Hello,

We sell small bench instruments to biology and chemistry labs and keep being asked for an overhead tube rotator: a mixer that tumbles capped tubes end over end about a level axis. We expect to build 3,000 a year.

It should take eight 50 ml conical tubes at once (28 to 30 mm across, 115 long, caps 35), or five 15 ml tubes (15 to 17 mm), or ten 1.5 ml tubes (10 to 11 mm). Labs mix sizes and change the spacing from run to run, without tools. A tube goes in and out by hand with less than 30 N and stays put upside down, even when wet.

A full 50 ml tube weighs about 65 g. Allow for 1 kg of tubes in all. People load carelessly: with four full tubes on one side the speed should swing by no more than 5 rpm, and the rotor should stay where it's left while they load. Speed is set by hand, from a crawl to 70 rpm. If someone grabs the rotor, it should push with less than 20 N at its edge.

Benches are crowded: 600 mm wide, 180 deep and 250 high at most, with tubes turning, and under 2 kg empty. Keep 10 mm between turning tubes and the body, for fingers. The rotor must come out for washing without tools, with a push under 30 N.

It runs overnight, at 5 to 40 °C, is wiped with 70% ethanol and gets dripped on (IP21). It must work on 100 to 240 V mains, but we want no mains voltage in the body.

Our works cost should be about €80 with everything in the box. We assemble by hand with ordinary tools, and our toolmaker allows one slide at most in any mould.

Could you send us a design?

Regards,
Product manager, laboratory instruments

**Design reasoning**

**What has to turn, and in how little room**

The 180 mm depth settles the rotor. A disc with 115 mm tubes pointing outward would be more than 230 mm across. If each tube instead lies across the axis with its middle near it, the swept circle shrinks. With the tube's centreline 28 mm off the axis and its cap's top up to 60 mm along, the cap's far corner runs at √(60² + 46²) ≈ 76 mm. That is 152 mm of depth, so I choose a flat paddle with tubes on both faces.

I could hang the paddle from one tower. But 10 N of tubes, 200 mm from the gearbox's face, makes 2 N m. Bearings inside a 24 mm gearbox would each see over 80 N. A second bearing at the far end cuts this to under 20 N, so the body becomes a U with a wide drive tower and a narrow idler tower.

The axis lies 146 mm above the bench and the trough's floor at 44, which leaves 26 mm under the tubes. The trough sweeps into the towers with radii of 50 and 64 mm. A 50 ml cap in the last usable place passes these sweeps by about 14 mm. With radii 4 mm larger, a tube pushed 66 mm out there would pass by just under the 10 mm that fingers need.

**Holding three sizes of tube**

Fixed holders would need a paddle for each size, and screwed ones need tools. I use loose clips in keyhole slots. The paddle has two rows of 32 slots at a pitch of 10.3 mm. A clip's head enters the 4.8 mm wide end near the axis and slides outward into the 3.1 mm end. Two leaf-spring wings then clamp the sheet against the head. Three pitches are 31 mm, less than a 35 mm cap, so 50 ml tubes on one face stand four slots apart. The end slots take no clip, because its wings would overhang the paddle's edge.

The clips are acetal, which springs well and stands ethanol. The large jaws are 27.4 mm across with a 21.5 mm mouth, so a 29.3 mm tube spreads each arm by 3.9 mm going in and stays under preload. Twenty large clips hold ten 50 ml tubes. Twelve clips of each small size go in the box; a pair of each is shown beside the unit. A 15 ml tube takes two, a 1.5 ml tube one.

**A thin paddle that doesn't flap**

I size the paddle for 20 N of tubes, twice the brief. A flat strip of 1.2 mm stainless, 78 mm wide, has I = 78 × 1.2³ / 12 = 11.2 mm⁴. Over 334 mm it sags 5 × 20 × 334³ / (384 × 193,000 × 11.2) ≈ 4.5 mm, even before slots are cut, and it would do so to both sides in every turn. Folding both long edges back to a depth of 8 mm raises I to about 250 mm⁴ through the slots.

At each end an 8 mm stub of 303 stainless is milled to 3.4 mm and lapped on the paddle, so that the sheet lies on the axis. The idler stub is the weak one. Paddle and clips add about 0.35 kg, so each end carries 12 N, 30 mm from the first screw. The section beside that tapped hole has a modulus of about 3.4 mm³: 12 × 30 / 3.4 ≈ 106 MPa, where 303 yields above 200.

**Out for washing without tools**

Instead of a screwed joint, a spring on the idler stub presses the paddle toward the motor. The drive stub sits 6.5 mm deep in a coupling, where a cross pin drops into a slot. Pushing the paddle 9 mm left frees it by 2.5 mm; it is then tipped out. The spring is wound from 302 stainless, since blackened steel may rust after washing. It has 0.9 mm wire, a mean diameter of 9.5 and 7 active coils: 70,000 × 0.9⁴ / (8 × 9.5³ × 7) ≈ 0.96 N/mm. It is 31 mm long free and 20.5 fitted, so the push rises from 10 to 19 N.

A stainless cup keeps the spring's ground end off the flanged acetal bush. An E-clip keeps spring, cup and bush on the stub. The bush slips into a plated brass seat with a countersunk mouth.

**Drive and speed**

Four full tubes on one face need 4 × 0.64 N × 28 mm ≈ 72 N mm. A catalogue 37 mm gear motor, 12 V, 100 rpm and 0.35 N m, covers that, and a plug-in adapter keeps mains out of the body. An encoder would hold the speed best, but it adds cost, so I leave it out. The board instead corrects for most of the voltage lost in the motor's winding. It limits the current to 0.6 A, so a held paddle pushes with 350 / 39 ≈ 9 N at its edge, or (350 + 72) / 39 ≈ 11 N with four full tubes on one side. I counted on the gearbox's own friction to hold the paddle when it's off, and drew no brake; the check below shows that this falls short.

**A shell with one slide**

A body of 1 mm steel has roughly 0.2 m² of skin and weighs 1.6 kg alone. In 3 mm ABS it is about 0.6 kg, and 40 °C is mild for ABS. The shell is injection moulded and cored from below. Its single slide forms the switch panel and a window for the base's hook. The bearing and motor holes face into the trough and would need more slides, so they are drilled in a jig.

The base is a moulded ABS tray. Six screws reach bosses under the trough. The drive tower has no low ceiling to carry a boss, so a snap hook holds the base there. Four of the screws lie in slots, since the two long mouldings shrink unlike.

Clips, knob and bush are moulded too. The paddle is turret punched, folded and brushed. Stubs, cup, seat and coupling are turned from bar, and the motor plate is laser cut. Motor, potentiometer, switch, socket, adapter, feet and fasteners are bought.

**Assembly**

1. With the shell upside down, the seat's nut slides between ribs in the idler tower, and the seat is screwed into it from the trough.
2. Board and potentiometer go in, then the knob.
3. The motor is screwed to its plate, lowered into the drive tower and fixed from the trough. The coupling is pushed on until it bottoms, and its set screw is tightened.
4. Switch, socket and leads follow, then base, feet and label.
5. Aside, both stubs are screwed to the paddle, the pin is pressed into the drive stub, and spring, cup, bush and E-clip go on the idler stub. The bush is put into the seat, the paddle is pushed 9 mm left, and its other end is tipped in and slides into the coupling. Clips slide on last.

**Check against the brief**

- Tubes: met. There are clips for ten 50 ml, six 15 ml or twelve 1.5 ml tubes. As set out, nine 50 ml pairs can be loaded at once; the pair in slot 14 stands three slots from its neighbour and must be moved first.
- Spacing changed without tools: met. Clips slide by hand, with an estimated 15 N, and can move in steps of 10.3 mm.
- Tube force under 30 N: to be tested; I estimate 17 N in and 22 N out.
- Grip upside down and wet: to be tested. The arms see an estimated 1.3% strain for a moment, so first samples must be checked for set.
- 1 kg of tubes: the idler stub stands twice that without yielding; its fatigue life and the gearbox's side load are to be tested.
- Swing under 5 rpm: to be tested; the estimate is ±1.4.
- Staying put while loading: missed by calculation. I estimate 200 N mm to turn the motor backward, against 72, but the supplier must confirm it. Pressing a tube into one clip first, about 8.5 N × 29.5 mm ≈ 250 N mm, may still turn the paddle. Pulling a tube out by its cap is worse. With the other clip as pivot, a cap 66 mm out takes 11 N × 59 / (66 + 29.5) ≈ 6.8 N, which makes 6.8 N × 66 mm ≈ 449 N mm, and with four full tubes on that side it's 449 + 72 = 521 N mm. So the motor needs a rear shaft with a friction brake, inside the drive tower, that holds more than this at the paddle and lets go while the motor runs; its room and price must be worked out.
- Speed from a crawl to 70 rpm: the top is met, 80; the crawl is to be tested.
- Grabbed rotor under 20 N: 11 N by calculation; the current limit is to be tested, and so is the first jolt from the spinning armature, which it can't limit.
- Size: met. 530 mm wide, 535 with the plug in; about 152 deep and 222 high with tubes turning, or 161 and 226 with one pushed 66 mm out.
- Mass under 2 kg: met, 1.7 without the brake, which must stay under 0.3.
- 10 mm gap: met by calculation. With cap tops up to 60 mm from the axis the tightest gap is about 14. The cap of a tube in an end place, pushed 66 mm out, reaches 38.8 mm from the centre of the left sweep and 52.6 from that of the right one, which leaves 50 − 38.8 = 11.2 and 64 − 52.6 = 11.4. A shell 1.5 mm short would leave only about 10 on the left, so the first shells must be measured.
- Rotor out under 30 N: met, about 20 N with friction at the end of the push.
- IP21: to be tested. The top is one piece and the knob covers a raised ring, but shafts and rocker have no seals; two holes drain the drive tower.
- 5 to 40 °C and ethanol: to be tested. Ethanol can craze stressed ABS.
- Mains: met by the adapter, 100 to 240 V, with 12 V in the body. It's drawn with a Europlug; other sockets need their own version.
- Overnight running: to be tested; the motor's brush life is the doubt.
- €80: not costed; parts, assembly and the moulds' share at 3,000 a year must be priced before release. The catalogue motor, the missing encoder, the drilled side holes and one paddle for all tubes serve it.
- One slide: met. The shell has one; base, clips, knob and bush need none.
- Ordinary tools: met, except for a pin spanner for the idler seat and a heated tip for the feet's inserts. Would you accept these two at your benches?

**A paddle that still gives way under the hand**

The model below has no brake yet. This must be put right before release, and before the shell's mould is cut, since the brake alters what the shell must house.

design.py (build123d, millimetres) builds the pieces and their assembly, and ends with product, the parts list, where each made piece names the folder of its shop programs. Its other words: bodies: what moves as one, the first standing still; joins: how the copies of a body hold; joints: a tree, each at 0 in the pose drawn; holds_by: the pair that keeps a setting, or hand, or load; loose: taken away before the rest moves; lifted: off the floor for this move; flexible: thin and springy; stops: copies that meet at the end of a range; followers: pushed along until they touch; springs: their two ends; cables: drawn only; order: each copy with the way it comes from, and how far; show: about six seconds of the product at work; comes_out: pulls right out; beside: lies by the product; tube: a soft hose that may be pinched shut; prop: only held or worked on; bends: pressed aside as the other moves; carries: the load of its use; yearly: how many are made in a year; spec: the ratings, loads, sizes and flows of such a product; fills: oil, gas, sand, potting or vacuum in a vessel, not drawn. Part 1 of 2:

FILE: design.py
"""Overhead tube rotator: a slotted paddle with tube clips turns between the two towers of a moulded shell."""
import math
from collections import namedtuple
from functools import cache

from build123d import *


# Housing
LENGTH, DEPTH = 530, 150
RIM_Z, TROUGH_Z, TOP_Z = 21, 44, 188
END_R, CORNER_R, EDGE_R, DRAFT = 150, 58, 7, 4.5
LEFT_X, RIGHT_X, LEAN = -230, 161.5, 5  # the towers' inner walls at the top
LEFT_R, RIGHT_R = 50, 64  # their sweep into the trough, 11 clear of a cap pushed 66 out
AXIS_Z = 146
SEAT_X, SEAT_PAD_R = -229.5, 14  # pad for the idler seat
MOTOR_X, MOTOR_PAD_R = 161, 23  # pad for the gear motor
LEAST_DRAFT = 0.6  # on pads, bosses and small mouldings
KNOB_X, KNOB_Y = 204, 36
SCALE_R, SCALE_W = 20, 2.5
DAM_D, DAM_T, DAM_H = 20, 1.5, 3  # keeps spills from the hole under the knob
WALL, REBATE, REBATE_H = 3, 1.5, 2
JOINT_Z = RIM_Z + REBATE_H
SCREW_XS, SCREW_Y = (-175, -40, 95), 50
SCREWS = [(x, y) for x in SCREW_XS for y in (-SCREW_Y, SCREW_Y)]
BOSS_D, BOSS_PILOT, RIB, RIB_Z = 7, 2.9, 1.4, 32
PANEL_Z, PANEL_SINK, PANEL_T, PANEL_W, PANEL_H = 90, 1.5, 2, 26, 60  # on the drive tower's end
SWITCH_UP, SOCKET_UP = 13, -16
CATCH_Z, CATCH_W, CATCH_H = 40, 14, 5.5  # window under the panel for the base's hook
GUIDE_Z, GUIDE_DEPTH, GUIDE_PLAY = 135, 3.5, 0.3  # ribs in the idler tower that hold the seat's nut

# Base, feet and label
BASE_Z, BASE_WALL, BASE_INSET, BASE_DRAFT, BASE_R = 12, 2.5, 1.8, 10, 6
FOOT_X, FOOT_Y, FOOT_D = 212, 50, 28
FEET = [(x, y) for x in (-FOOT_X, FOOT_X) for y in (-FOOT_Y, FOOT_Y)]
STUD_D, STUD_L, INSERT_D, INSERT_L, INSERT_BOSS = 6, 14, 8, 8, 15  # the insert's knurl, 8.7 across, melts into the hole
END_GAP, SCREW_FLOAT = 0.7, 0.6  # more play lengthwise, where base and housing shrink unlike
HOOK_W, HOOK_T, HOOK_H, HOOK_GAP, BARB = 12, 2, 4, 0.6, 0.8  # holds the base under the drive tower
SHUT_OFF = 4  # lean of the hook's flanks, where the mould's halves shut on each other
DRAIN_D, DRAINS = 3, [(175, 0), (240, 0)]  # under motor and switch
LABEL_L, LABEL_W, LABEL_T, LABEL_R = 52, 24, 0.2, 1
LABEL_X, LABEL_Y = -2, -4

# Paddle
PADDLE_X, TILT = -37.5, 16
PADDLE_L, PADDLE_H, SHEET = 334, 78, 1.2
FLANGE = 8  # depth of the folded edges
BEND_R = SHEET
EDGE_BREAK = 0.2  # brushed onto the cut edges of rim and slots, for gloves and clips
SLOTS, PITCH = 32, 10.3
SLOT_IN, SLOT_STEP, SLOT_OUT = 11, 22, 33.5  # from the axis
SLOT_WIDE, SLOT_NARROW = 4.8, 3.1
# One side of an upper slot, as x, z and radius: wide for a clip's head, narrow for its neck.
KEYHOLE = [(SLOT_WIDE / 2, SLOT_IN, 2.2), (SLOT_WIDE / 2, SLOT_STEP, 1.5), (SLOT_NARROW / 2, SLOT_STEP + 2, 1.5), (SLOT_NARROW / 2, SLOT_OUT, 1.4)]

# Stubs and idler
STUB_D, LAP, STUB_HOLES = 8, 25, (6, 18)
M3, M3_DRILL, M3_CLEAR, LOCK_T = 3, 2.5, 3.4, 0.8  # screws on lock washers DIN 127
STUB_CLEAR = 3.1  # close holes in the paddle keep the stubs within 0.5 degrees of its axis
LAP_XS = [s * (PADDLE_L / 2 - x) for s in (-1, 1) for x in STUB_HOLES]
CHAMFER = 0.5
SEAT_D, SEAT_T = 20, 1.5
SEAT_THREAD, SEAT_L, SEAT_RUN_OUT, SEAT_BORE, SEAT_LEAD = 14, 8, 2, 11, 1  # M14 x 1
SEAT_NUT, SEAT_NUT_T = 17, 2.5
SPANNER_D, SPANNER_HOLES = 1.5, [(0, -8.25), (0, 8.25)]  # for a pin spanner
BUSH_FLANGE, BUSH_T = 14.5, 2
BUSH_D, BUSH_L, BUSH_BORE, BUSH_LEAD, RECESS_D, RECESS_L = 10.8, 5, 5, 0.7, 8.2, 1.5
CUP_D, CUP_T, CUP_L, CUP_CHAMFER = 11, 1, 1.5, 0.2
SPRING_D, SPRING_WIRE, SPRING_COILS = 10.4, 0.9, 7
SPRING_L = PADDLE_X - PADDLE_L / 2 - (SEAT_X + SEAT_T + BUSH_T + CUP_T)
SPRING_FREE = 31
RELEASE = 9  # the paddle's travel against the spring
SHOULDER_Z = SPRING_L - CUP_L - RELEASE
JOURNAL_D, GROOVE_D, GROOVE_W = 4.9, 3.2, 0.65  # for E-clip DIN 6799 3.2
END_PLAY = 1.5  # takes up the housing's tolerance, so that the spring always presses
GROOVE_Z = SPRING_L + CUP_T + BUSH_T + BUSH_L - RECESS_L + END_PLAY
IDLER_L = GROOVE_Z + 1.8  # it leaves the seat 3 before the paddle's edge meets the coupling

# Coupling
COUPLING_X, COUPLING_L, COUPLING_D, HUB_D, MOUTH_L = 139.5, 19, 18, 16, 10.5
SOCKET_D, SOCKET_L, DRIVE_SLOT, DRIVE_SLOT_L, SLOT_LEAD = 8, 6.5, 2.6, 5, 0.8
SPIGOT_D, SPIGOT_L = 7.9, 8  # the drive stub's end
SET_SCREW, SET_SCREW_L, SET_SCREW_Z = 4, 5, 14.7
DRIVE_L = COUPLING_X + SOCKET_L - (PADDLE_X + PADDLE_L / 2)
PIN_D, PIN_HOLE, PIN_L, PIN_Z = 2.5, 2.48, 16, DRIVE_L - 3.5

# Clips: one head, two lengths of wing, and jaws for three sizes of tube
CLIP_H, TIP_H, ARM_HOOK = 8, 6.5, 29
Wings = namedtuple("Wings", "reach root tip press pad stem taper")  # leaf springs that draw the head against the paddle's far face
LONG_WINGS = Wings(reach=15.2, root=2, tip=1.2, press=0.5, pad=1.2, stem=4.4, taper=(7.2, 11.7))
SHORT_WINGS = Wings(reach=7.7, root=0.8, tip=0.8, press=0.25, pad=0.6, stem=3, taper=(2.5, 5.5))  # they leave the next slot free for a clip on the other face
Jaws = namedtuple("Jaws", "y r mouth length splay root waist tip bridge arch wings")
JAWS_50 = Jaws(y=27.4, r=13.7, mouth=21.5, length=45, splay=16, root=4.8, waist=1.6, tip=3, bridge=4.2, arch=6.5, wings=LONG_WINGS)  # for tubes of 28 to 30
JAWS_15 = Jaws(y=25, r=7.1, mouth=11.5, length=35, splay=11, root=2.1, waist=1.3, tip=2.2, bridge=2.4, arch=2.5, wings=SHORT_WINGS)  # for tubes of 15 to 17
JAWS_2 = Jaws(y=19, r=4.7, mouth=7.5, length=25, splay=8, root=1.6, waist=1, tip=1.8, bridge=2, arch=1.2, wings=SHORT_WINGS)  # for tubes of 10 to 11
SKIN, WEB, CORED_Y = 1.2, 1.6, 14  # the large bridge is cored out from both sides
WING_H = 4
CLIP_BACK, BRIDGE_Y = 0.15, 3.6
NECK_W, HEAD_W, HEAD_H, HEAD_T, RAMP_L, RAMP_T = 2.9, 4.4, 9.5, 1.6, 1.4, 0.8  # the head's ramps lead it under the sheet
CLIP_Z = SLOT_OUT - CLIP_H / 2
SPARES_Y, SPARES_15, SPARES_2 = 95, (-80, -40), (0, 40)
# face (-1 front, 1 back), slot, and the cap's top above the axis where a tube is loaded
STATIONS = [(-1, 5, 48), (-1, 11, 55), (-1, 25, 48), (1, 3, 50), (1, 16, 57), (1, 27, 60), (-1, 14, None), (-1, 20, None), (1, 9, None), (1, 22, None)]
TUBE_D, TUBE_L, TUBE_CONE, TUBE_WALL, CAP_D, CAP_H, CAP_WALL = 29.3, 115, 15, 1, 35, 13, 1.5  # standard 50 ml conical tube

# Knob, potentiometer and board
KNOB_D, KNOB_H, KNOB_GAP, POINTER = 31, 12, 2, 10
KNOB_WALL, KNOB_HUB, KNOB_PLAY = 2, 1.4, 0.1
CRUSH, CRUSH_R, CRUSH_L = 0.1, 0.4, 3.5  # three ribs in the D bore bite the 6 mm shaft
POT_H, POT_BUSH, POT_SHAFT, POT_LEN, POT_FLAT, POT_FLAT_L = 10, 7, 6, 15, 4.5, 7
POT_PINS, POT_LUGS = [(x, -7.5) for x in (-2.5, 0, 2.5)], [(-4.8, 0), (4.8, 0)]
POT_HOLE, POT_SLOT = 1.1, (1.3, 2.2)  # in the board, for a 9 mm potentiometer
BOARD_L, BOARD_W, BOARD_T, BOARD_MID = 52, 35, 1.6, (-7, 1.5)  # about the knob's axis; it passes beside the motor
BOARD_SCREWS, BOARD_BOSS_D, BOARD_PILOT = [(-28.5, 14.5), (14.5, -11.5)], 6, 2.4
SUPPLY_PADS, MOTOR_PADS = [(15, 6), (15, 3.5), (15, 1)], [(-19, 9.5), (-21.5, 9.5)]  # JST XH, three ways and two, so that the plugs can't be swapped
BOARD_Z = TOP_Z - WALL - POT_H - BOARD_T

# Standard 37 mm gear motor and its plate
GEARBOX_D, GEARBOX_L, CAN_D, CAN_L, MOTOR_OFF = 37, 24, 34.5, 30.8, 7
MOTOR_BOSS, MOTOR_BOSS_H, SHAFT_D, SHAFT_L, SHAFT_FLAT, SHAFT_FLAT_L = 12, 6, 6, 21, 5.5, 12
MOTOR_RING, TAG_Y, TAG_L = 31, 11, 6
BOSS_HOLE = MOTOR_BOSS + 0.3
PLATE_D, PLATE_T = 46, 4
SUNK_HEAD, SINK = 6.7, 0.6  # the screws stay inside the 3 mm that the gearbox allows
WASHER_D, WASHER_T = 11, 0.8
SHAFT_END = MOTOR_X + WALL + PLATE_T - SHAFT_L - COUPLING_X  # from the coupling's mouth


def on_ring(*angles):
    return [(MOTOR_OFF + MOTOR_RING / 2 * math.cos(math.radians(a)), MOTOR_RING / 2 * math.sin(math.radians(a))) for a in angles]


MOTOR_SCREWS, PLATE_SCREWS = on_ring(60, 120, 240, 300), on_ring(0, 90, 270)
MOTOR_HOLES = [(y, -x) for x, y in on_ring(*range(0, 360, 60))]

# Switch, socket and adapter
SWITCH_CUT, SWITCH_DEPTH, SWITCH_TABS = (19.2, 13), 12.5, (0, 7)
JACK_D, JACK_FLATS, JACK_L, JACK_TAGS = 12, 11, 14, (0, -4, 4)
ADAPTER_SIZE = (78, 47, 33)

# The switch's toggle: a sprung plunger in the rocker's stem rides over a see-saw contact blade
PIVOT_Z, ROCKER_R, ROCKER_T = 1, SWITCH_CUT[0] / 2 - 1.3, 2
ROCK = 10  # rocker and blade each tip so far to either side
CHAMBER_W, CHAMBER_Z = 6, -11.5
STEM_D, STEM_L, STEM_BORE = 4, 7.8, 2.5
PLUNGER_D, PLUNGER_L, PLUNGER_LIFT = 2.4, 5.4, 0.6
TOGGLE_WIRE, TOGGLE_FREE, TOGGLE_RATE = 0.35, 6.7, 2.5  # the plunger's spring; N/mm
KNIFE_Z, TERMINAL_T, CONTACT_X = -9.5, 0.8, 5
BLADE_L, BLADE_W, BLADE_T = 12, 4, 0.5
NOSE_R = ((PIVOT_Z - KNIFE_Z) * math.cos(math.radians(ROCK)) - BLADE_T - PLUNGER_D / 2) / math.cos(math.radians(2 * ROCK))  # from the pivot to the nose's centre
TOGGLE_L = NOSE_R + PLUNGER_D / 2 - PLUNGER_L

UP = (Align.CENTER, Align.CENTER, Align.MIN)
DOWN = (Align.CENTER, Align.CENTER, Align.MAX)


def tan(degrees):
    return math.tan(math.radians(degrees))


def slot_x(n):
    return (n - (SLOTS - 1) / 2) * PITCH


# The panel's floor leans with the end wall; its x points up and its z out.
PANEL = Plane((LENGTH / 2 - (PANEL_Z - RIM_Z) * tan(DRAFT), 0, PANEL_Z), x_dir=(-tan(DRAFT), 0, 1), z_dir=(1, 0, tan(DRAFT))).offset(-PANEL_SINK)
# Pads on the towers' inner walls: x, the way they face, centre height, radius, their seats (y, z) and the seats' diameter.
PADS = [(SEAT_X, 1, AXIS_Z, SEAT_PAD_R, [(0, AXIS_Z)], SEAT_D + 0.5),
        (MOTOR_X, -1, AXIS_Z + MOTOR_OFF, MOTOR_PAD_R, [(y, AXIS_Z + z) for z, y in PLATE_SCREWS], WASHER_D + 1)]
# Holes in the towers' inner walls: place on the pad, direction into the wall, diameter.
WALL_HOLES = [((SEAT_X, 0, AXIS_Z), (-1, 0, 0), SEAT_THREAD + 0.2), ((MOTOR_X, 0, AXIS_Z), (1, 0, 0), BOSS_HOLE)]
WALL_HOLES += [((MOTOR_X, y, AXIS_Z + z), (1, 0, 0), M3_CLEAR) for z, y in PLATE_SCREWS]
HOOK_X = LENGTH / 2 - WALL - (CATCH_Z - RIM_Z) * tan(DRAFT) - HOOK_GAP  # the outer face of the hook's arm


def footprint(inset, length=LENGTH):
    """Straight sides, bowed ends and round corners."""
    with BuildSketch() as outline:
        with GridLocations(length - 2 * END_R, 0, 2, 1):
            Circle(END_R - inset)
        Rectangle(length - 2 * END_R, DEPTH)
        Rectangle(2 * LENGTH, DEPTH - 2 * inset, mode=Mode.INTERSECT)
        fillet(outline.vertices().filter_by(lambda v: abs(v.Y) > 1), CORNER_R - inset)
    return outline.sketch


def shell_form(inset):
    """The solid U of the housing, inset from its outer skin."""
    run = (TOP_Z - TROUGH_Z) * tan(LEAN)
    with BuildPart() as form:
        for z in (RIM_Z, (RIM_Z + TOP_Z) / 2, TOP_Z - inset):
            with BuildSketch(Plane.XY.offset(z)):
                add(footprint(inset + (z - RIM_Z) * tan(DRAFT)))
        loft()
        with BuildSketch(Plane.XZ) as trough:
            Polygon((LEFT_X - inset, TOP_Z), (LEFT_X + run - inset, TROUGH_Z - inset), (RIGHT_X - run + inset, TROUGH_Z - inset), (RIGHT_X + inset, TOP_Z), align=None)
            fillet(trough.vertices().group_by(Axis.Y)[0].sort_by(Axis.X)[0], LEFT_R + inset)
            fillet(trough.vertices().group_by(Axis.Y)[0].sort_by(Axis.X)[-1], RIGHT_R + inset)
        extrude(amount=DEPTH, both=True, mode=Mode.SUBTRACT)
        raised = form.edges().filter_by(lambda e: e.bounding_box().min.Z > RIM_Z + 1)
        across = raised.filter_by(Axis.Y).filter_by_position(Axis.Z, 0, AXIS_Z)
        fillet(raised - across, EDGE_R - inset)
        for x, way, z, r, seats, seat_d in PADS:
            with BuildSketch(Plane((x - way * inset, 0, z + r), x_dir=(0, 1, 0), z_dir=(1, 0, way * tan(LEAST_DRAFT)))):  # a U that runs out at the top
                with Locations((0, -r)):
                    Circle(r + inset)
                with Locations((0, r)):
                    Circle(r + inset + 1)
                make_hull()
            extrude(amount=way * 15, mode=Mode.SUBTRACT)
            with BuildSketch(Plane.YZ.offset(x - way * inset)):  # upright seats, which run out upward too
                with Locations(*seats):
                    Circle(seat_d / 2)
                    Rectangle(seat_d, r + 2, align=(Align.CENTER, Align.MIN))
            extrude(amount=way, mode=Mode.SUBTRACT)
    return form.part


@cache
def housing_outside():
    with BuildPart() as outside:
        add(shell_form(0))
        with Locations((KNOB_X, KNOB_Y, TOP_Z)):
            Cylinder(POT_BUSH / 2 + 0.15, WALL, align=DOWN, mode=Mode.SUBTRACT)
            Cylinder(DAM_D / 2, DAM_H, align=UP)
            Cylinder(DAM_D / 2 - DAM_T, DAM_H, align=UP, mode=Mode.SUBTRACT)
        with BuildSketch(Plane.XY.offset(TOP_Z)):  # the speed dial's mark
            with BuildLine(mode=Mode.PRIVATE):
                arc = CenterArc((KNOB_X, KNOB_Y), SCALE_R, 130, 85)
            SlotArc(arc, SCALE_W)
        extrude(amount=-0.3, mode=Mode.SUBTRACT)
    return outside.part


@cache
def housing_room():
    """The hollow of the housing, less its bosses and ribs"""
    with BuildPart() as room:
        add(shell_form(WALL))
        split(bisect_by=PANEL.offset(-PANEL_T), keep=Keep.BOTTOM)
        with BuildSketch(Plane.XY.offset(RIB_Z)):
            with Locations(*[(x, 0) for x in SCREW_XS]):
                Rectangle(RIB, DEPTH)
        extrude(amount=25, taper=-0.5, mode=Mode.SUBTRACT)
        for ys, z in (([side * (SEAT_NUT / 2 + GUIDE_PLAY + RIB / 2) for side in (-1, 1)], GUIDE_Z), ([0], AXIS_Z + SEAT_NUT / math.sqrt(3) + GUIDE_PLAY)):
            with BuildSketch(Plane.XY.offset(z)):  # the nut slides up between two ribs and stops at a third
                with Locations(*[(SEAT_X - WALL, y) for y in ys]):
                    Rectangle(2 * GUIDE_DEPTH, RIB)
            extrude(amount=TOP_Z - z, taper=-LEAST_DRAFT, mode=Mode.SUBTRACT)
        board_screws = [(KNOB_X + x, KNOB_Y + y) for x, y in BOARD_SCREWS]
        for places, z, ceiling, d, pilot in ((SCREWS, JOINT_Z, TROUGH_Z - WALL, BOSS_D, BOSS_PILOT), (board_screws, BOARD_Z + BOARD_T, TOP_Z - WALL, BOARD_BOSS_D, BOARD_PILOT)):
            high = ceiling - z
            with Locations(*[(x, y, z) for x, y in places]):
                Cone(d / 2, d / 2 + 2 * high * tan(LEAST_DRAFT), 2 * high, align=UP, mode=Mode.SUBTRACT)
                Cone(pilot / 2, pilot / 2 - high * tan(LEAST_DRAFT), high, align=UP)
        with BuildSketch(Plane.XY.offset(RIM_Z)):
            add(footprint(REBATE))
        extrude(amount=REBATE_H, taper=2)
    return room.part


@cache
def panel_openings():
    """The sunk panel on the tower's end, with the cut-outs for switch and socket"""
    with BuildPart() as openings:
        with BuildSketch(PANEL):
            RectangleRounded(PANEL_H, PANEL_W, 4)
        extrude(amount=50, dir=(1, 0, 0))
        with BuildSketch(PANEL):
            with Locations((SOCKET_UP, 0)):
                Circle(JACK_D / 2 + 0.2)
                Rectangle(2 * JACK_D, JACK_FLATS + 0.2, mode=Mode.INTERSECT)
            with Locations((SWITCH_UP, 0)):
                Rectangle(SWITCH_CUT[0] + 0.2, SWITCH_CUT[1])
        extrude(amount=PANEL_T / PANEL.z_dir.X, dir=(-1, 0, 0))
    return openings.part


def catch_window():
    with BuildPart() as window:
        with BuildSketch(Plane.YZ.offset(HOOK_X - 1)):
            with Locations((0, CATCH_Z + CATCH_H / 2)):
                RectangleRounded(CATCH_W, CATCH_H, 0.5)
        extrude(amount=50, taper=-LEAST_DRAFT)
    return window.part


def make_housing():
    with BuildPart() as housing:
        add(housing_outside())
        add(housing_room(), mode=Mode.SUBTRACT)
        add([panel_openings(), catch_window()], mode=Mode.SUBTRACT)
        for at, way, d in WALL_HOLES:
            with Locations(Plane(at, z_dir=way)):
                Cylinder(d / 2, 2 * WALL + 1, mode=Mode.SUBTRACT)
    return housing.part


def tray_form(inset):
    with BuildPart() as form:
        with BuildSketch(Plane.XY.offset(JOINT_Z)):
            add(footprint(BASE_INSET + inset, LENGTH - 2 * END_GAP))
        extrude(amount=BASE_Z + inset - JOINT_Z, taper=BASE_DRAFT)
        fillet(form.edges().group_by(Axis.Z)[0], BASE_R - inset)
    return form.part


def hook_form(x, thick, bottom, top):
    """The hook and the notch under its barb narrow upward between the same two flanks"""
    with BuildPart() as form:
        with Locations((x, 0, bottom)):
            Box(thick, HOOK_W, top - bottom, align=(Align.MIN, Align.CENTER, Align.MIN))
        draft(form.faces().filter_by(Axis.Y), Plane.XY.offset(JOINT_Z), SHUT_OFF)
        for end, lean in ((0, LEAST_DRAFT), (-1, SHUT_OFF)):
            draft(form.faces().sort_by(Axis.X)[end], Plane.XY.offset(CATCH_Z), lean)
    return form.part


def hook_notch():
    """The room under the hook's barb, open to the outside"""
    return hook_form(HOOK_X, 10, BASE_Z, CATCH_Z + 0.1)


@cache
def base_outside():
    high = JOINT_Z - BASE_Z
    with BuildPart() as outside:
        add(tray_form(0))
        add(hook_form(HOOK_X - HOOK_T, HOOK_T + HOOK_GAP + BARB, JOINT_Z, CATCH_Z + HOOK_H))
        with BuildSketch(Plane.XZ):  # the ramp on the hook's barb
            with Locations((HOOK_X, CATCH_Z + HOOK_H)):
                Polygon((-0.3, 0), (2, -HOOK_H), (2, 0), align=None)
        extrude(amount=HOOK_W, both=True, mode=Mode.SUBTRACT)
        add(hook_notch(), mode=Mode.SUBTRACT)
        with Locations(*[(x, y, BASE_Z) for x, y in SCREWS]):  # wells for the screw heads
            Cone(4.4, 4.2, high - BASE_WALL, align=UP, mode=Mode.SUBTRACT)
        with BuildSketch(Plane.XY.offset(BASE_Z)):  # the pair of screws nearest the hook locates the base, the others lie in slots
            with Locations(*SCREWS[-2:]):
                Circle(1.95)
            with Locations(*SCREWS[:-2]):
                SlotCenterToCenter(2 * SCREW_FLOAT, 3.9)
            with Locations(*FEET):
                Circle(INSERT_D / 2)
            with Locations(*DRAINS):
                Circle(DRAIN_D / 2)
        extrude(amount=high, mode=Mode.SUBTRACT)
    return outside.part


@cache
def base_room():
    """The hollow of the base, less its bosses and ribs"""
    with BuildPart() as room:
        add(tray_form(BASE_WALL))
        for places, r in ((SCREWS, 6.4), (FEET, INSERT_BOSS / 2)):
            with Locations(*[(x, y, JOINT_Z) for x, y in places]):
                Cone(r + 0.3, r, JOINT_Z - BASE_Z, align=DOWN, mode=Mode.SUBTRACT)
        ribs = [(x, 0) for x in (-FOOT_X, *SCREW_XS, FOOT_X)], [(0, -FOOT_Y), (0, FOOT_Y)]
        for places, size, z in ((ribs[0], (RIB, DEPTH), RIM_Z), (ribs[1], (LENGTH, RIB), RIM_Z), ([(HOOK_X, 0)], (2 * HOOK_T + 1, HOOK_W + 2 * BASE_WALL), JOINT_Z)):
            with BuildSketch(Plane.XY.offset(z)):
                with Locations(*places):
                    Rectangle(*size)
            extrude(amount=BASE_Z - z, taper=-1, mode=Mode.SUBTRACT)
    return room.part


def make_base():
    with BuildPart() as base:
        add(base_outside())
        add(base_room(), mode=Mode.SUBTRACT)
    return base.part


def make_label():
    with BuildPart() as label:
        with BuildSketch():
            RectangleRounded(LABEL_L, LABEL_W, LABEL_R)
        extrude(amount=LABEL_T)
    return label.part


def both_sides(corners):
    """The corners (x, y, radius) of an outline's right half, and their mirror images."""
    return corners + [(-x, y, r) for x, y, r in reversed(corners)]


def rounded(corners):
    with BuildSketch() as outline:
        Polygon(*[(x, y) for x, y, _ in corners], align=None)
        for x, y, radius in corners:
            fillet(outline.vertices().sort_by_distance((x, y))[0], radius)
    return outline.sketch


def keyhole():
    """The room of one upper slot, with its edges broken on both faces."""
    with BuildPart() as sheet:
        Box(PITCH, SHEET, PADDLE_H)
        with BuildSketch(Plane.XZ):
            add(rounded(both_sides(KEYHOLE)))
        extrude(amount=SHEET, both=True, mode=Mode.SUBTRACT)
        chamfer(sheet.edges(Select.LAST).filter_by(Plane.XZ), EDGE_BREAK)
    return Box(PITCH, SHEET, PADDLE_H) - sheet.part


def make_paddle():
    slot = keyhole()
    with BuildPart() as paddle:
        with BuildSketch(Plane.YZ) as section:  # both long edges are folded back
            with Locations((-SHEET / 2, 0)):
                Rectangle(FLANGE, PADDLE_H, align=(Align.MIN, Align.CENTER))
            fillet(section.vertices().group_by(Axis.X)[0], BEND_R + SHEET)
            with Locations((SHEET / 2, 0)):
                RectangleRounded(2 * FLANGE, PADDLE_H - 2 * SHEET, BEND_R, align=(Align.MIN, Align.CENTER), mode=Mode.SUBTRACT)
        extrude(amount=PADDLE_L / 2, both=True)
        cut_faces = paddle.faces().filter_by(Axis.X) + paddle.faces().group_by(Axis.Y)[-1]
        chamfer(cut_faces.edges(), EDGE_BREAK)
        with BuildSketch(Plane.XZ):
            with Locations(*[(x, 0) for x in LAP_XS]):
                Circle(STUB_CLEAR / 2)
        extrude(amount=SHEET, both=True, mode=Mode.SUBTRACT)
        with GridLocations(PITCH, 0, SLOTS, 1):
            add([slot, slot.rotate(Axis.Y, 180)], mode=Mode.SUBTRACT)
    return paddle.part


def lapped(blank):
    """A stub's end is milled to half, so that the paddle lies on the axis; z = 0 is the paddle's edge."""
    with BuildPart() as stub:
        add(blank)
        with Locations((0, -SHEET / 2, 0)):
            Box(STUB_D, STUB_D, LAP, align=(Align.CENTER, Align.MIN, Align.MAX), mode=Mode.SUBTRACT)
        with BuildSketch(Plane.XZ):
            with Locations(*[(0, -z) for z in STUB_HOLES]):
                Circle(M3 / 2)
        extrude(amount=STUB_D, mode=Mode.SUBTRACT)
    return stub.part


def make_idler_stub():
    with BuildPart() as blank:
        with Locations((0, 0, -LAP)):
            Cylinder(STUB_D / 2, LAP + SHOULDER_Z, align=UP)
        chamfer(blank.edges().filter_by(GeomType.CIRCLE), CHAMFER)
        Cylinder(JOURNAL_D / 2, IDLER_L, align=UP)
        chamfer(blank.edges().sort_by(Axis.Z)[-1], CHAMFER)
        with BuildSketch(Plane.XY.offset(GROOVE_Z)):
            Circle(STUB_D / 2)
            Circle(GROOVE_D / 2, mode=Mode.SUBTRACT)
        extrude(amount=GROOVE_W, mode=Mode.SUBTRACT)
    return lapped(blank.part)


def make_drive_stub():
    with BuildPart() as blank:
        with Locations((0, 0, -LAP)):
            Cylinder(STUB_D / 2, LAP + DRIVE_L - SPIGOT_L, align=UP)
        Cylinder(SPIGOT_D / 2, DRIVE_L, align=UP)
        ends = blank.edges().filter_by(GeomType.CIRCLE).group_by(Axis.Z)
        chamfer(ends[0] + ends[-1], CHAMFER)
        with Locations((0, 0, PIN_Z)):
            Cylinder(PIN_HOLE / 2, 2 * STUB_D, rotation=(90, 0, 0), mode=Mode.SUBTRACT)
    return lapped(blank.part)


def make_coupling():
    """Its blind bore bottoms on the motor's shaft, which so places the paddle and takes the spring's thrust."""
    with BuildPart() as coupling:
        Cylinder(COUPLING_D / 2, MOUTH_L, align=UP)
        Cylinder(HUB_D / 2, COUPLING_L, align=UP)
        Cylinder(SOCKET_D / 2, SOCKET_L, align=UP, mode=Mode.SUBTRACT)
        rims = coupling.edges().filter_by(GeomType.CIRCLE).group_by(Axis.Z)
        chamfer(rims[0] + rims[-1], CHAMFER)
        with Locations((0, 0, SHAFT_END)):
            Cylinder(SHAFT_D / 2, COUPLING_L, align=UP, mode=Mode.SUBTRACT)
        with BuildSketch(Plane.XZ):  # the pin's slot, with a lead-in
            Rectangle(DRIVE_SLOT, 2 * DRIVE_SLOT_L)
            RegularPolygon(DRIVE_SLOT / 2 + SLOT_LEAD, 4)
        extrude(amount=COUPLING_D, both=True, mode=Mode.SUBTRACT)
        with Locations((0, 0, SET_SCREW_Z)):
            Cylinder(SET_SCREW / 2, HUB_D, rotation=(-90, 0, 0), align=UP, mode=Mode.SUBTRACT)
    return coupling.part


def make_seat():
    """z = 0 bears on the tower; the thread points to +z. It is screwed into its nut from the trough."""
    with BuildPart() as seat:
        Cylinder(SEAT_D / 2, SEAT_T, align=DOWN)
        Cylinder(SEAT_THREAD / 2, SEAT_L, align=UP)
        ends = seat.edges().filter_by(GeomType.CIRCLE).group_by(Axis.Z)
        chamfer(ends[0] + ends[-1], CHAMFER)
        Hole(SEAT_BORE / 2)
        mouth, back = seat.edges(Select.LAST).filter_by(GeomType.CIRCLE).sort_by(Axis.Z)
        chamfer(mouth, SEAT_LEAD)
        chamfer(back, CHAMFER)
        with Locations(*SPANNER_HOLES):
            Cylinder(SPANNER_D / 2, SEAT_T, align=DOWN, mode=Mode.SUBTRACT)
    return seat.part


def make_bush():
    """Radial and thrust bearing in one. It stays on the stub when the paddle is taken out, and the E-clip then sinks into its nose."""
    with BuildPart() as bush:
        Cylinder(BUSH_FLANGE / 2, BUSH_T, align=DOWN)
        Cone(BUSH_D / 2, BUSH_D / 2 - BUSH_L * tan(LEAST_DRAFT), BUSH_L, align=UP)
        chamfer(bush.edges().sort_by(Axis.Z)[-1], BUSH_LEAD)
        with Locations((0, 0, BUSH_L)):
            CounterBoreHole(BUSH_BORE / 2, RECESS_D / 2, RECESS_L)
    return bush.part


def make_cup():
    """It centres the spring's end, turns with it and runs flat on the bush; z = 0 bears the spring"""
    with BuildPart() as cup:
        Cylinder(CUP_D / 2, CUP_T, align=UP)
        chamfer(cup.edges().sort_by(Axis.Z)[-1], CUP_CHAMFER)
        Cylinder(STUB_D / 2, CUP_L, align=DOWN)
        Hole(BUSH_BORE / 2)
    return cup.part


def make_spring():
    """The coils' envelope as fitted"""
    with BuildPart() as spring:
        Cylinder(SPRING_D / 2, SPRING_L, align=UP)
        Hole(SPRING_D / 2 - SPRING_WIRE)
    return spring.part


def make_clip(jaws):
    """y = 0 is the paddle's face, the arms point to +y. Drawn free: a tube spreads the arms, and the paddle lifts the wings."""
    half, splay = (ARM_HOOK + jaws.splay) / 2, tan(jaws.splay)
    bend = Vector(0, jaws.y) + Vector(jaws.r / math.cos(math.radians(half)), 0).rotate(Axis.Z, ARM_HOOK - half)
    arch_y, lip, tip_r = BRIDGE_Y + jaws.bridge, jaws.mouth / 2, 0.45 * jaws.tip
    root_x = bend.X - (bend.Y - arch_y) * splay
    heel_x, back_x = root_x + jaws.root - jaws.bridge * splay, jaws.r + jaws.waist + 0.15
    w = jaws.wings
    wing = [(w.reach - w.pad - 1, CLIP_BACK, 0.5), (w.reach - w.pad, -w.press, 0.6), (w.reach, -w.press, 0.4), (w.reach, CLIP_BACK + w.tip, 0.4),
            (w.stem / 2, CLIP_BACK + w.root, 0.7), (w.stem / 2, BRIDGE_Y, 0.7)]
    arm = [(heel_x, BRIDGE_Y, 0.6), (back_x, jaws.y - 1, 1.8 * jaws.r), (lip + jaws.tip, jaws.length, tip_r), (lip, jaws.length, tip_r),
           (lip, bend.Y + (bend.X - lip) / tan(ARM_HOOK), jaws.r / 4), (bend.X, bend.Y, jaws.r), (root_x, arch_y, jaws.arch)]
    with BuildPart() as clip:
        with BuildSketch():
            add(rounded(both_sides(wing + arm)))
        extrude(amount=CLIP_H / 2)
        draft(clip.faces() - clip.faces().filter_by(Plane.XY), Plane.XY, LEAST_DRAFT)
        with BuildSketch(Plane.YZ):  # the arms taper to round tips
            add(rounded([(-1, -CLIP_H / 2, 0.1), (arch_y, -CLIP_H / 2, 5), (jaws.length + 0.3, -TIP_H / 2, 3), (jaws.length + 0.3, TIP_H / 2, 3), (arch_y, CLIP_H / 2, 5), (-1, CLIP_H / 2, 0.1)]))
        extrude(amount=2 * w.reach, both=True, mode=Mode.INTERSECT)
        with BuildSketch(Plane.XZ):  # the wings narrow to their ends
            Polygon((w.taper[0], CLIP_H / 2), (w.taper[1], WING_H / 2), (w.reach + 1, WING_H / 2), (w.reach + 1, CLIP_H / 2), align=None)
            mirror(about=Plane.YZ)
        extrude(amount=BRIDGE_Y - 0.5, both=True, mode=Mode.SUBTRACT)
        if jaws.bridge > 3 * SKIN:
            lean = (back_x - heel_x) / (jaws.y - 1 - BRIDGE_Y)
            with BuildSketch(Plane.XY.offset(WEB / 2)):
                add(rounded(both_sides([(heel_x + SKIN * (lean - 1), BRIDGE_Y + SKIN, 0.6), (heel_x + (CORED_Y - BRIDGE_Y) * lean - SKIN, CORED_Y, 0.4),
                                        (root_x + (CORED_Y - arch_y) * splay + SKIN, CORED_Y, 0.4), (root_x + SKIN * (1 - splay), arch_y - SKIN, jaws.arch + SKIN)])))
            extrude(amount=CLIP_H / 2, taper=-LEAST_DRAFT, mode=Mode.SUBTRACT)
        with BuildSketch(Plane.XZ.offset(SHEET)):
            RectangleRounded(HEAD_W, HEAD_H, 1.2)
        extrude(amount=HEAD_T)
        with BuildSketch(Plane.YZ):
            Polygon((-SHEET, HEAD_H / 2 - RAMP_L), (-SHEET, HEAD_H / 2), (-SHEET - RAMP_T, HEAD_H / 2), align=None)
            mirror(about=Plane.XZ)
        extrude(amount=HEAD_W, both=True, mode=Mode.SUBTRACT)
        with BuildSketch(Plane.XZ.offset(-1)):
            SlotOverall(CLIP_H, NECK_W, rotation=90)
        extrude(amount=1 + SHEET + RAMP_T)
        split(bisect_by=Plane.XY)
        mirror(about=Plane.XY)
    return clip.part


def knob_form():
    with BuildPart() as form:
        Cone(KNOB_D / 2, KNOB_D / 2 - KNOB_H * tan(2), KNOB_H, align=UP)
        fillet(form.edges().sort_by(Axis.Z)[-1], 1.5)
        with BuildSketch(Plane.XY.offset(KNOB_H)):  # pointer
            SlotCenterPoint((0, -12), (0, -4), 2.5)
        extrude(amount=-0.6, mode=Mode.SUBTRACT)
    return form.part


def make_knob():
    inside = KNOB_H - KNOB_WALL
    with BuildPart() as knob:
        add(knob_form())
        Cone(KNOB_D / 2 - KNOB_WALL, KNOB_D / 2 - KNOB_WALL - inside * tan(2), inside, align=UP, mode=Mode.SUBTRACT)
        fillet(knob.edges(Select.LAST).sort_by(Axis.Z)[-1], 0.8)
        for wall, length, taper, mode in ((KNOB_PLAY + KNOB_HUB, POT_FLAT_L - 0.5, 1, Mode.ADD), (KNOB_PLAY, POT_FLAT_L, -LEAST_DRAFT, Mode.SUBTRACT)):  # hub and D bore
            with BuildSketch(Plane.XY.offset(inside)):
                Circle(POT_SHAFT / 2 + wall)
                with Locations((0, POT_FLAT - POT_SHAFT / 2 + wall)):
                    Rectangle(2 * POT_SHAFT, POT_SHAFT, align=(Align.CENTER, Align.MIN), mode=Mode.SUBTRACT)
            extrude(amount=-length, taper=taper, mode=mode)
        with BuildSketch(Plane.XY.offset(inside)):
            with PolarLocations(POT_SHAFT / 2 + CRUSH_R - CRUSH, 2, 210, 240):
                Circle(CRUSH_R)
            with Locations((0, POT_FLAT - POT_SHAFT / 2 + CRUSH_R - CRUSH)):
                Circle(CRUSH_R)
        extrude(amount=-CRUSH_L)
    return knob.part


def make_board():
    """Speed regulator with a current limit; the origin is the potentiometer's axis"""
    with BuildPart() as board:
        with BuildSketch():
            with Locations(BOARD_MID):
                RectangleRounded(BOARD_L, BOARD_W, 3)
            with Locations(*BOARD_SCREWS):
                Circle(1.6, mode=Mode.SUBTRACT)
            with Locations(*SUPPLY_PADS, *MOTOR_PADS):
                Circle(0.5, mode=Mode.SUBTRACT)
            with Locations(*POT_PINS):
                Circle(POT_HOLE / 2, mode=Mode.SUBTRACT)
            with Locations(*POT_LUGS):
                SlotOverall(POT_SLOT[1], POT_SLOT[0], rotation=90, mode=Mode.SUBTRACT)
        extrude(amount=BOARD_T)
    return board.part


def make_plate():
    """z = 0 lies on the gearbox, the origin on its shaft"""
    with BuildPart() as plate:
        with BuildSketch():
            with Locations((MOTOR_OFF, 0)):
                Circle(PLATE_D / 2)
            Circle(BOSS_HOLE / 2, mode=Mode.SUBTRACT)
            with Locations(*PLATE_SCREWS):
                Circle(M3 / 2, mode=Mode.SUBTRACT)
        extrude(amount=PLATE_T)
        with Locations(*[(x, y, PLATE_T) for x, y in MOTOR_SCREWS]):
            CounterSinkHole(M3_CLEAR / 2, SUNK_HEAD / 2 + SINK, counter_sink_angle=90)
    return plate.part


# Bought parts

def make_motor():
    """The face lies on z = 0, the shaft points to +z, the gearbox's middle lies toward -y."""
    with BuildPart() as motor:
        with Locations((0, -MOTOR_OFF, 0)):
            Cylinder(GEARBOX_D / 2, 3, align=DOWN)
            Cylinder(GEARBOX_D / 2 - 0.3, GEARBOX_L, align=DOWN)
            with Locations((0, 0, 1 - GEARBOX_L)):
                Cylinder(GEARBOX_D / 2, 1, align=DOWN)
            Cylinder(CAN_D / 2, GEARBOX_L + CAN_L, align=DOWN)
        fillet(motor.edges().sort_by(Axis.Z)[0], 2)
        with Locations((0, -MOTOR_OFF, -GEARBOX_L - CAN_L)):
            Cylinder(5, 2.5, align=DOWN)
            with GridLocations(2 * TAG_Y, 0, 2, 1):
                Box(0.5, 3, TAG_L, align=DOWN)
        Cylinder(MOTOR_BOSS / 2, MOTOR_BOSS_H, align=UP)
        Cylinder(SHAFT_D / 2 + 0.03, 2 * MOTOR_BOSS_H, mode=Mode.SUBTRACT)
        with Locations(*MOTOR_HOLES):
            Cylinder(M3 / 2, 3, align=DOWN, mode=Mode.SUBTRACT)
    return motor.part


def d_shaft(d, start, end, flat, flat_l):
    """A shaft along z with its flat toward +y."""
    with BuildPart() as shaft:
        with Locations((0, 0, start)):
            Cylinder(d / 2, end - start, align=UP)
        chamfer(shaft.edges().sort_by(Axis.Z)[-1], CHAMFER)
        with Locations((0, flat - d / 2, end)):
            Box(d, d, flat_l, align=(Align.CENTER, Align.MIN, Align.MAX), mode=Mode.SUBTRACT)
    return shaft.part


def make_motor_shaft():
    return d_shaft(SHAFT_D - 0.02, -5.9, SHAFT_L, SHAFT_FLAT - 0.01, SHAFT_FLAT_L)


def make_pot():
    with BuildPart() as pot:
        Box(9.5, 10.6, POT_H, align=UP)
        fillet(pot.edges().filter_by(Axis.Z), 0.8)
        with Locations((0, -5.5, 5)):
            Box(8.5, 4.5, 1.6)
        with Locations(*[(x, y, 1) for x, y in POT_PINS]):
            Box(0.9, 0.5, 9)
        with Locations(*[(x, y, 3) for x, y in POT_LUGS]):
            Box(0.8, 1.8, 13)
        with Locations((0, 0, POT_H)):
            Cylinder(POT_BUSH / 2, 5, align=UP)
        with Locations((0, 0, POT_H - 2)):
            Cylinder(POT_SHAFT / 2 + 0.06, 10, align=UP, mode=Mode.SUBTRACT)
    return pot.part


def make_pot_shaft():
    return d_shaft(POT_SHAFT, POT_H - 1.8, POT_H + POT_LEN, POT_FLAT, POT_FLAT_L)


def make_switch():
    cut_l, cut_w = SWITCH_CUT
    ledge_z = PIVOT_Z - ROCKER_R * math.sin(math.asin(ROCKER_T / ROCKER_R) + math.radians(ROCK))
    rest_z = KNIFE_Z - CONTACT_X * tan(ROCK)
    contact_z = KNIFE_Z + CONTACT_X * tan(ROCK) + BLADE_T / math.cos(math.radians(ROCK))
    with BuildPart() as switch:
        Box(21, 15, 2, align=UP)
        fillet(switch.edges().filter_by(Axis.Z), 1)
        Box(cut_l - 0.3, cut_w - 0.3, SWITCH_DEPTH, align=DOWN)
        with BuildSketch(Plane.XZ):  # snap wedges
            Polygon((cut_l / 2 - 0.2, -1.6), (cut_l / 2 - 0.2, -8), (cut_l / 2 + 0.7, -2.5), align=None)
            mirror(about=Plane.YZ)
        extrude(amount=3, both=True)
        for width, z in ((cut_w - 1.7, ledge_z), (CHAMBER_W, CHAMBER_Z)):  # the ledges beside the contact chamber stop the rocker
            with Locations((0, 0, z)):
                Box(cut_l - 2.3, width, 2 * SWITCH_DEPTH, align=UP, mode=Mode.SUBTRACT)
        with BuildSketch(Plane.XZ):  # the middle terminal's knife edge, the blade's rest, and the outer terminal with its contact
            Polygon((-TERMINAL_T, CHAMBER_Z), (TERMINAL_T, CHAMBER_Z), (0, KNIFE_Z), align=None)
            with Locations((CONTACT_X, rest_z)):
                Rectangle(TERMINAL_T, rest_z - CHAMBER_Z, align=Align.MAX)
            with Locations((SWITCH_TABS[1] + TERMINAL_T / 2, contact_z + 2 * TERMINAL_T)):
                Rectangle(TERMINAL_T, contact_z + 2 * TERMINAL_T - CHAMBER_Z, align=Align.MAX)
                Rectangle(SWITCH_TABS[1] - CONTACT_X + TERMINAL_T, TERMINAL_T, align=Align.MAX)
            with Locations((CONTACT_X, contact_z)):
                Rectangle(TERMINAL_T, 2 * TERMINAL_T, align=(Align.MAX, Align.MIN))
        extrude(amount=BLADE_W / 2, both=True)
        with Locations(*[(0, side * BLADE_W / 2, CHAMBER_Z) for side in (-1, 1)]):  # horns in the blade's notches
            Box(TERMINAL_T, 1, KNIFE_Z + 2 * BLADE_T - CHAMBER_Z, align=UP)
        with Locations((0, 0, PIVOT_Z)):
            Cylinder(0.65, cut_w - 0.8, rotation=(90, 0, 0), mode=Mode.SUBTRACT)
        with Locations(*[(x, 0, -SWITCH_DEPTH) for x in SWITCH_TABS]):
            Box(TERMINAL_T, 4.8, 7.5, align=DOWN)
    return switch.part


def make_rocker():
    """The origin is its pivot; its hollow stem guides the plunger and seats the spring."""
    r = ROCKER_R
    with BuildPart() as rocker:
        with BuildSketch(Plane.XZ):
            Circle(r)
            Polygon((0, 1.3), (-r, 1.3 + r * tan(ROCK)), (-r, -ROCKER_T), (r, -ROCKER_T), (r, 1.3 + r * tan(ROCK)), align=None, mode=Mode.INTERSECT)
        extrude(amount=SWITCH_CUT[1] / 2 - 1, both=True)
        Cylinder(0.6, SWITCH_CUT[1] - 0.9, rotation=(90, 0, 0))
        Cylinder(STEM_D / 2, STEM_L, align=DOWN)
        Cylinder(STEM_BORE / 2, STEM_L, align=DOWN, mode=Mode.SUBTRACT)
    return rocker.part


def make_plunger():
    """z = 0 bears the spring; the round nose rides on the contact blade"""
    with BuildPart() as plunger:
        with BuildSketch(Plane.XZ):
            Rectangle(PLUNGER_D / 2, PLUNGER_L - PLUNGER_D / 2, align=(Align.MIN, Align.MAX))
            with Locations((0, PLUNGER_D / 2 - PLUNGER_L)):
                Circle(PLUNGER_D / 2)
            split(bisect_by=Plane.YZ)
        revolve(axis=Axis.Z)
    return plunger.part


def make_blade():
    """The origin lies on the knife edge; as the plunger crosses it, the blade tips against the contact"""
    with BuildPart() as blade:
        with BuildSketch():
            Rectangle(BLADE_L, BLADE_W)
            with GridLocations(0, BLADE_W, 1, 2):
                Rectangle(TERMINAL_T + 0.3, 1.2, mode=Mode.SUBTRACT)
        extrude(amount=BLADE_T)
    return blade.part


def make_socket():
    """For a 5.5 x 2.1 barrel plug, centre plus."""
    with BuildPart() as socket:
        Cylinder(JACK_D / 2, JACK_L, align=DOWN)
        Box(JACK_D, JACK_FLATS, 2 * JACK_L, mode=Mode.INTERSECT)
        Cylinder(6.9, 2, align=UP)
        chamfer(socket.edges().sort_by(Axis.Z)[-1], CHAMFER)
        with Locations((0, 0, -8)):
            Cylinder(3.15, 10, align=UP, mode=Mode.SUBTRACT)
    return socket.part


def make_contacts():
    """The socket's pin and solder tags."""
    with BuildPart() as contacts:
        with Locations((0, 0, -8)):
            Cylinder(1, 9, align=UP)
        fillet(contacts.edges().sort_by(Axis.Z)[-1], 0.6)
        with Locations(*[(0, y, -JACK_L - 2.25) for y in JACK_TAGS]):
            Box(2.2, 0.4, 4.5)
            with Locations((0, 0, -0.7)):
                Cylinder(0.6, 1, rotation=(90, 0, 0), mode=Mode.SUBTRACT)
    return contacts.part


def make_plug():
    """Right-angle barrel plug; z = 0 meets the socket, the lead leaves toward -y."""
    with BuildPart() as plug:
        Cylinder(2.75, 9.5, align=DOWN)
        Cylinder(1.05, 9.5, align=DOWN, mode=Mode.SUBTRACT)
        Cylinder(5, 9, align=UP)
        fillet(plug.edges().sort_by(Axis.Z)[-1], 1.5)
        with Locations((0, 0, 4.5)):
            Cone(3.8, 2.8, 20, rotation=(90, 0, 0), align=UP)
    return plug.part


def make_adapter():
    """It lies on its back; the lead leaves toward +x."""
    with BuildPart() as case:
        Box(*ADAPTER_SIZE, align=UP)
        fillet(case.edges().filter_by(Axis.Z), 6)
        fillet(case.edges().group_by(Axis.Z)[0], 3)
        with BuildSketch(Plane.XY.offset(ADAPTER_SIZE[2])):  # Europlug
            SlotOverall(35, 13.6, rotation=90)
        extrude(amount=17)
        with Locations((0, 0, ADAPTER_SIZE[2] + 17)):
            with GridLocations(0, 18.6, 1, 2):
                Cylinder(2, 19, align=UP)
        with Locations((ADAPTER_SIZE[0] / 2, 0, ADAPTER_SIZE[2] / 2)):
            Cone(3.8, 2.8, 10, rotation=(0, 90, 0), align=UP)
    return case.part


def make_foot():
    with BuildPart() as foot:
        Cone(FOOT_D / 2 - 0.5, FOOT_D / 2, BASE_Z, align=DOWN)
        fillet(foot.edges().sort_by(Axis.Z)[0], 1)
        Cylinder(FOOT_D / 2 - 2, 2, align=DOWN, mode=Mode.SUBTRACT)
    return foot.part


def make_stud():
    with BuildPart() as stud:
        Cylinder(FOOT_D / 2 - 2, 2, align=DOWN)
        Cylinder(STUD_D / 2, STUD_L, align=UP)
        chamfer(stud.edges().sort_by(Axis.Z)[-1], 0.6)
    return stud.part


def make_tube():
    """z = 0 is the top of its cap; the thread is left off"""
    with BuildPart() as tube:
        for inset, mode in ((0, Mode.ADD), (TUBE_WALL, Mode.SUBTRACT)):
            r, tip = TUBE_D / 2 - inset, inset - TUBE_L
            with BuildSketch(Plane.XZ):
                Polygon((0, -CAP_WALL), (0, tip), (2, tip), (r, TUBE_CONE - TUBE_L + inset / 2), (r, -CAP_WALL), align=None)
            revolve(axis=Axis.Z, mode=mode)
    return tube.part


def make_cap():
    with BuildPart() as cap:
        Cylinder(CAP_D / 2, CAP_H, align=DOWN)
        fillet(cap.edges().sort_by(Axis.Z)[-1], 1.2)
        with Locations((0, 0, -CAP_H)):
            Cylinder(TUBE_D / 2, CAP_H - CAP_WALL, align=UP, mode=Mode.SUBTRACT)
    return cap.part

def pan_screw(d, length, head_d, head_h, point=0.4):
    with BuildPart() as screw:
        Cylinder(head_d / 2, head_h, align=UP)
        fillet(screw.edges().sort_by(Axis.Z)[-1], head_h / 2)
        Cylinder(d / 2, length, align=DOWN)
        chamfer(screw.edges().sort_by(Axis.Z)[0], point)
        with Locations((0, 0, head_h)):
            for turn in (0, 90):
                Box(head_d / 2, d / 5, head_h, rotation=(0, 0, turn), mode=Mode.SUBTRACT)
    return screw.part


def sunk_screw(d, length, head_d):
    with BuildPart() as screw:
        Cylinder(d / 2, length, align=DOWN)
        chamfer(screw.edges().sort_by(Axis.Z)[0], 0.3)
        Cone(d / 2, head_d / 2, (head_d - d) / 2, align=DOWN)
        with BuildSketch():
            RegularPolygon(1, 6, major_radius=False)
        extrude(amount=-1.3, mode=Mode.SUBTRACT)
    return screw.part


def ring(outer, bore, height):
    with BuildPart() as part:
        Cylinder(outer / 2, height, align=UP)
        Hole(bore / 2)
    return part.part


def nut(flats, bore, height):
    with BuildPart() as part:
        with BuildSketch():
            RegularPolygon(flats / 2, 6, major_radius=False)
            Circle(bore / 2, mode=Mode.SUBTRACT)
        extrude(amount=height)
    return part.part


def make_set_screw():
    with BuildPart() as screw:
        Cylinder(SET_SCREW / 2, SET_SCREW_L, align=DOWN)
        chamfer(screw.edges().sort_by(Axis.Z)[0], CHAMFER)
        with BuildSketch():
            RegularPolygon(1, 6, major_radius=False)
        extrude(amount=-2, mode=Mode.SUBTRACT)
    return screw.part


def make_pin():
    with BuildPart() as pin:
        Cylinder(PIN_D / 2, PIN_L, align=UP)
        chamfer(pin.edges().filter_by(GeomType.CIRCLE), 0.25)
    return pin.part


def make_e_clip():
    with BuildPart() as clip:
        with BuildSketch():
            Circle(3.5)
            Circle(GROOVE_D / 2, mode=Mode.SUBTRACT)
            Rectangle(3.5, 2.7, align=(Align.MIN, Align.CENTER), mode=Mode.SUBTRACT)
        extrude(amount=GROOVE_W - 0.05)
    return clip.part


def lying(jaws, x):
    """A spare clip rests on its head and its tips, behind the housing."""
    lean = math.degrees(math.atan((HEAD_H - TIP_H) / 2 / jaws.length))
    return Pos(x, SPARES_Y, 0) * Rot(-lean, 0, 0) * Pos(0, SHEET + RAMP_T, HEAD_H / 2)


# Places
ROTOR = Pos(0, 0, AXIS_Z) * Rot(TILT, 0, 0)
LEFTWARD, RIGHTWARD, BACKWARD = Rot(0, -90, 0), Rot(0, 90, 0), Rot(-90, 0, 0)
PADDLE = ROTOR * Pos(PADDLE_X, 0, 0)
IDLER = PADDLE * Pos(-PADDLE_L / 2, 0, 0) * LEFTWARD
DRIVE = PADDLE * Pos(PADDLE_L / 2, 0, 0) * RIGHTWARD
COUPLING = ROTOR * Pos(COUPLING_X, 0, 0) * RIGHTWARD
SEAT = Pos(SEAT_X, 0, AXIS_Z) * LEFTWARD
MOTOR = Pos(MOTOR_X + WALL + PLATE_T, 0, AXIS_Z) * LEFTWARD
PAD = Pos(MOTOR_X, 0, AXIS_Z) * LEFTWARD
BOARD = Pos(KNOB_X, KNOB_Y, BOARD_Z)
POT = BOARD * Pos(0, 0, BOARD_T)
KNOB = Pos(KNOB_X, KNOB_Y, TOP_Z + KNOB_GAP) * Rot(0, 0, 90 + POINTER)
SWITCH = PANEL.location * Pos(SWITCH_UP, 0, 0)
ROCKER = SWITCH * Pos(0, 0, PIVOT_Z) * Rot(0, -ROCK, 0)  # tipped to off
PLUNGER = ROCKER * Pos(0, 0, -TOGGLE_L)
BLADE = SWITCH * Pos(0, 0, KNIFE_Z) * Rot(0, ROCK, 0)
SOCKET = PANEL.location * Pos(SOCKET_UP, 0, 0)
PLUG = SOCKET * Pos(0, 0, 2)
ADAPTER = Pos(220, 125, 0)
STUB_SEATS = [PADDLE * Pos(x, SHEET / 2, 0) * BACKWARD for x in LAP_XS]
PLATE_SEATS = [PAD * Pos(x, y, WASHER_T) for x, y in PLATE_SCREWS]
# Drawn free, a clip's head and wings are closer than the sheet is thick, and lie evenly about it
FACES = [PADDLE * Pos(slot_x(n), face * (SHEET + LONG_WINGS.press) / 2, 0) * Rot(0, 0, 90 - 90 * face) for face, n, _ in STATIONS]
CLIPS = [face * Pos(0, 0, z) for face in FACES for z in (CLIP_Z, -CLIP_Z)]
TUBES = [face * Pos(0, JAWS_50.y, top) for face, (_, _, top) in zip(FACES, STATIONS) if top]

if __name__ == "__main__":
    clip, tube, cap, foot, stud = make_clip(JAWS_50), make_tube(), make_cap(), make_foot(), make_stud()
    clip_15, clip_2 = make_clip(JAWS_15), make_clip(JAWS_2)
    stub_screw, plate_screw, motor_screw = pan_screw(M3, 5, 5.6, 2.4), pan_screw(M3, 8, 5.6, 2.4), sunk_screw(M3, 6, SUNK_HEAD)
    base_screw, board_screw = pan_screw(3.5, 13, 6.6, 2.9, 1.3), pan_screw(2.9, 9.5, 5.5, 2.4, 1.1)
    washer, lock, insert = ring(WASHER_D, 3.7, WASHER_T), ring(6.2, 3.1, LOCK_T), Pos(0, 0, -INSERT_L) * ring(INSERT_D, STUD_D, INSERT_L)
    assembly = Compound(children=[
        make_housing(),  # Housing-1
        make_base(),  # Base-1
        Pos(LABEL_X, LABEL_Y, TROUGH_Z) * make_label(),  # Label-1
        *[Pos(x, y, JOINT_Z - BASE_WALL) * Rot(180, 0, 0) * base_screw for x, y in SCREWS],  # Base screw
        *[Pos(x, y, BASE_Z) * Rot(180, 0, 0) * Part(insert.solids()) for x, y in FEET],  # Insert
        *[Pos(x, y, BASE_Z) * foot for x, y in FEET],  # Foot
        *[Pos(x, y, BASE_Z) * stud for x, y in FEET],  # Foot stud
        SEAT * make_seat(),  # Idler seat-1
        SEAT * Pos(0, 0, WALL) * nut(SEAT_NUT, SEAT_THREAD, SEAT_NUT_T),  # Seat nut-1
        SEAT * Pos(0, 0, -SEAT_T) * make_bush(),  # Idler bush-1
        IDLER * Pos(0, 0, SPRING_L) * make_cup(),  # Spring cup-1
        IDLER * make_spring(),  # Idler spring-1
        IDLER * make_idler_stub(),  # Idler stub-1
        IDLER * Pos(0, 0, GROOVE_Z + 0.03) * make_e_clip(),  # E-clip-1
        PADDLE * make_paddle(),  # Paddle-1
        *[place * lock for place in STUB_SEATS + PLATE_SEATS],  # Lock washer
        *[place * Pos(0, 0, LOCK_T) * stub_screw for place in STUB_SEATS],  # Stub screw
        DRIVE * make_drive_stub(),  # Drive stub-1
        DRIVE * Pos(0, -PIN_L / 2, PIN_Z) * BACKWARD * make_pin(),  # Cross pin-1
        COUPLING * make_coupling(),  # Coupling-1
        COUPLING * Pos(0, SHAFT_FLAT - SHAFT_D / 2 + SET_SCREW_L, SET_SCREW_Z) * BACKWARD * make_set_screw(),  # Set screw-1
        MOTOR * Rot(0, 0, 90) * make_motor(),  # Gear motor-1
        Pos(MOTOR.position.X, 0, 0) * ROTOR * LEFTWARD * make_motor_shaft(),  # Motor shaft-1
        MOTOR * make_plate(),  # Motor plate-1
        *[MOTOR * Pos(x, y, PLATE_T - SINK) * motor_screw for x, y in MOTOR_SCREWS],  # Motor screw
        *[PAD * Pos(x, y, 0) * washer for x, y in PLATE_SCREWS],  # Plate washer
        *[place * Pos(0, 0, LOCK_T) * plate_screw for place in PLATE_SEATS],  # Plate screw
        *[place * clip for place in CLIPS],  # Clip
        *[lying(JAWS_15, x) * clip_15 for x in SPARES_15],  # Clip 15 ml
        *[lying(JAWS_2, x) * clip_2 for x in SPARES_2],  # Clip 2 ml
        *[place * tube for place in TUBES],  # Tube
        *[place * cap for place in TUBES],  # Tube cap
        BOARD * make_board(),  # Speed board-1
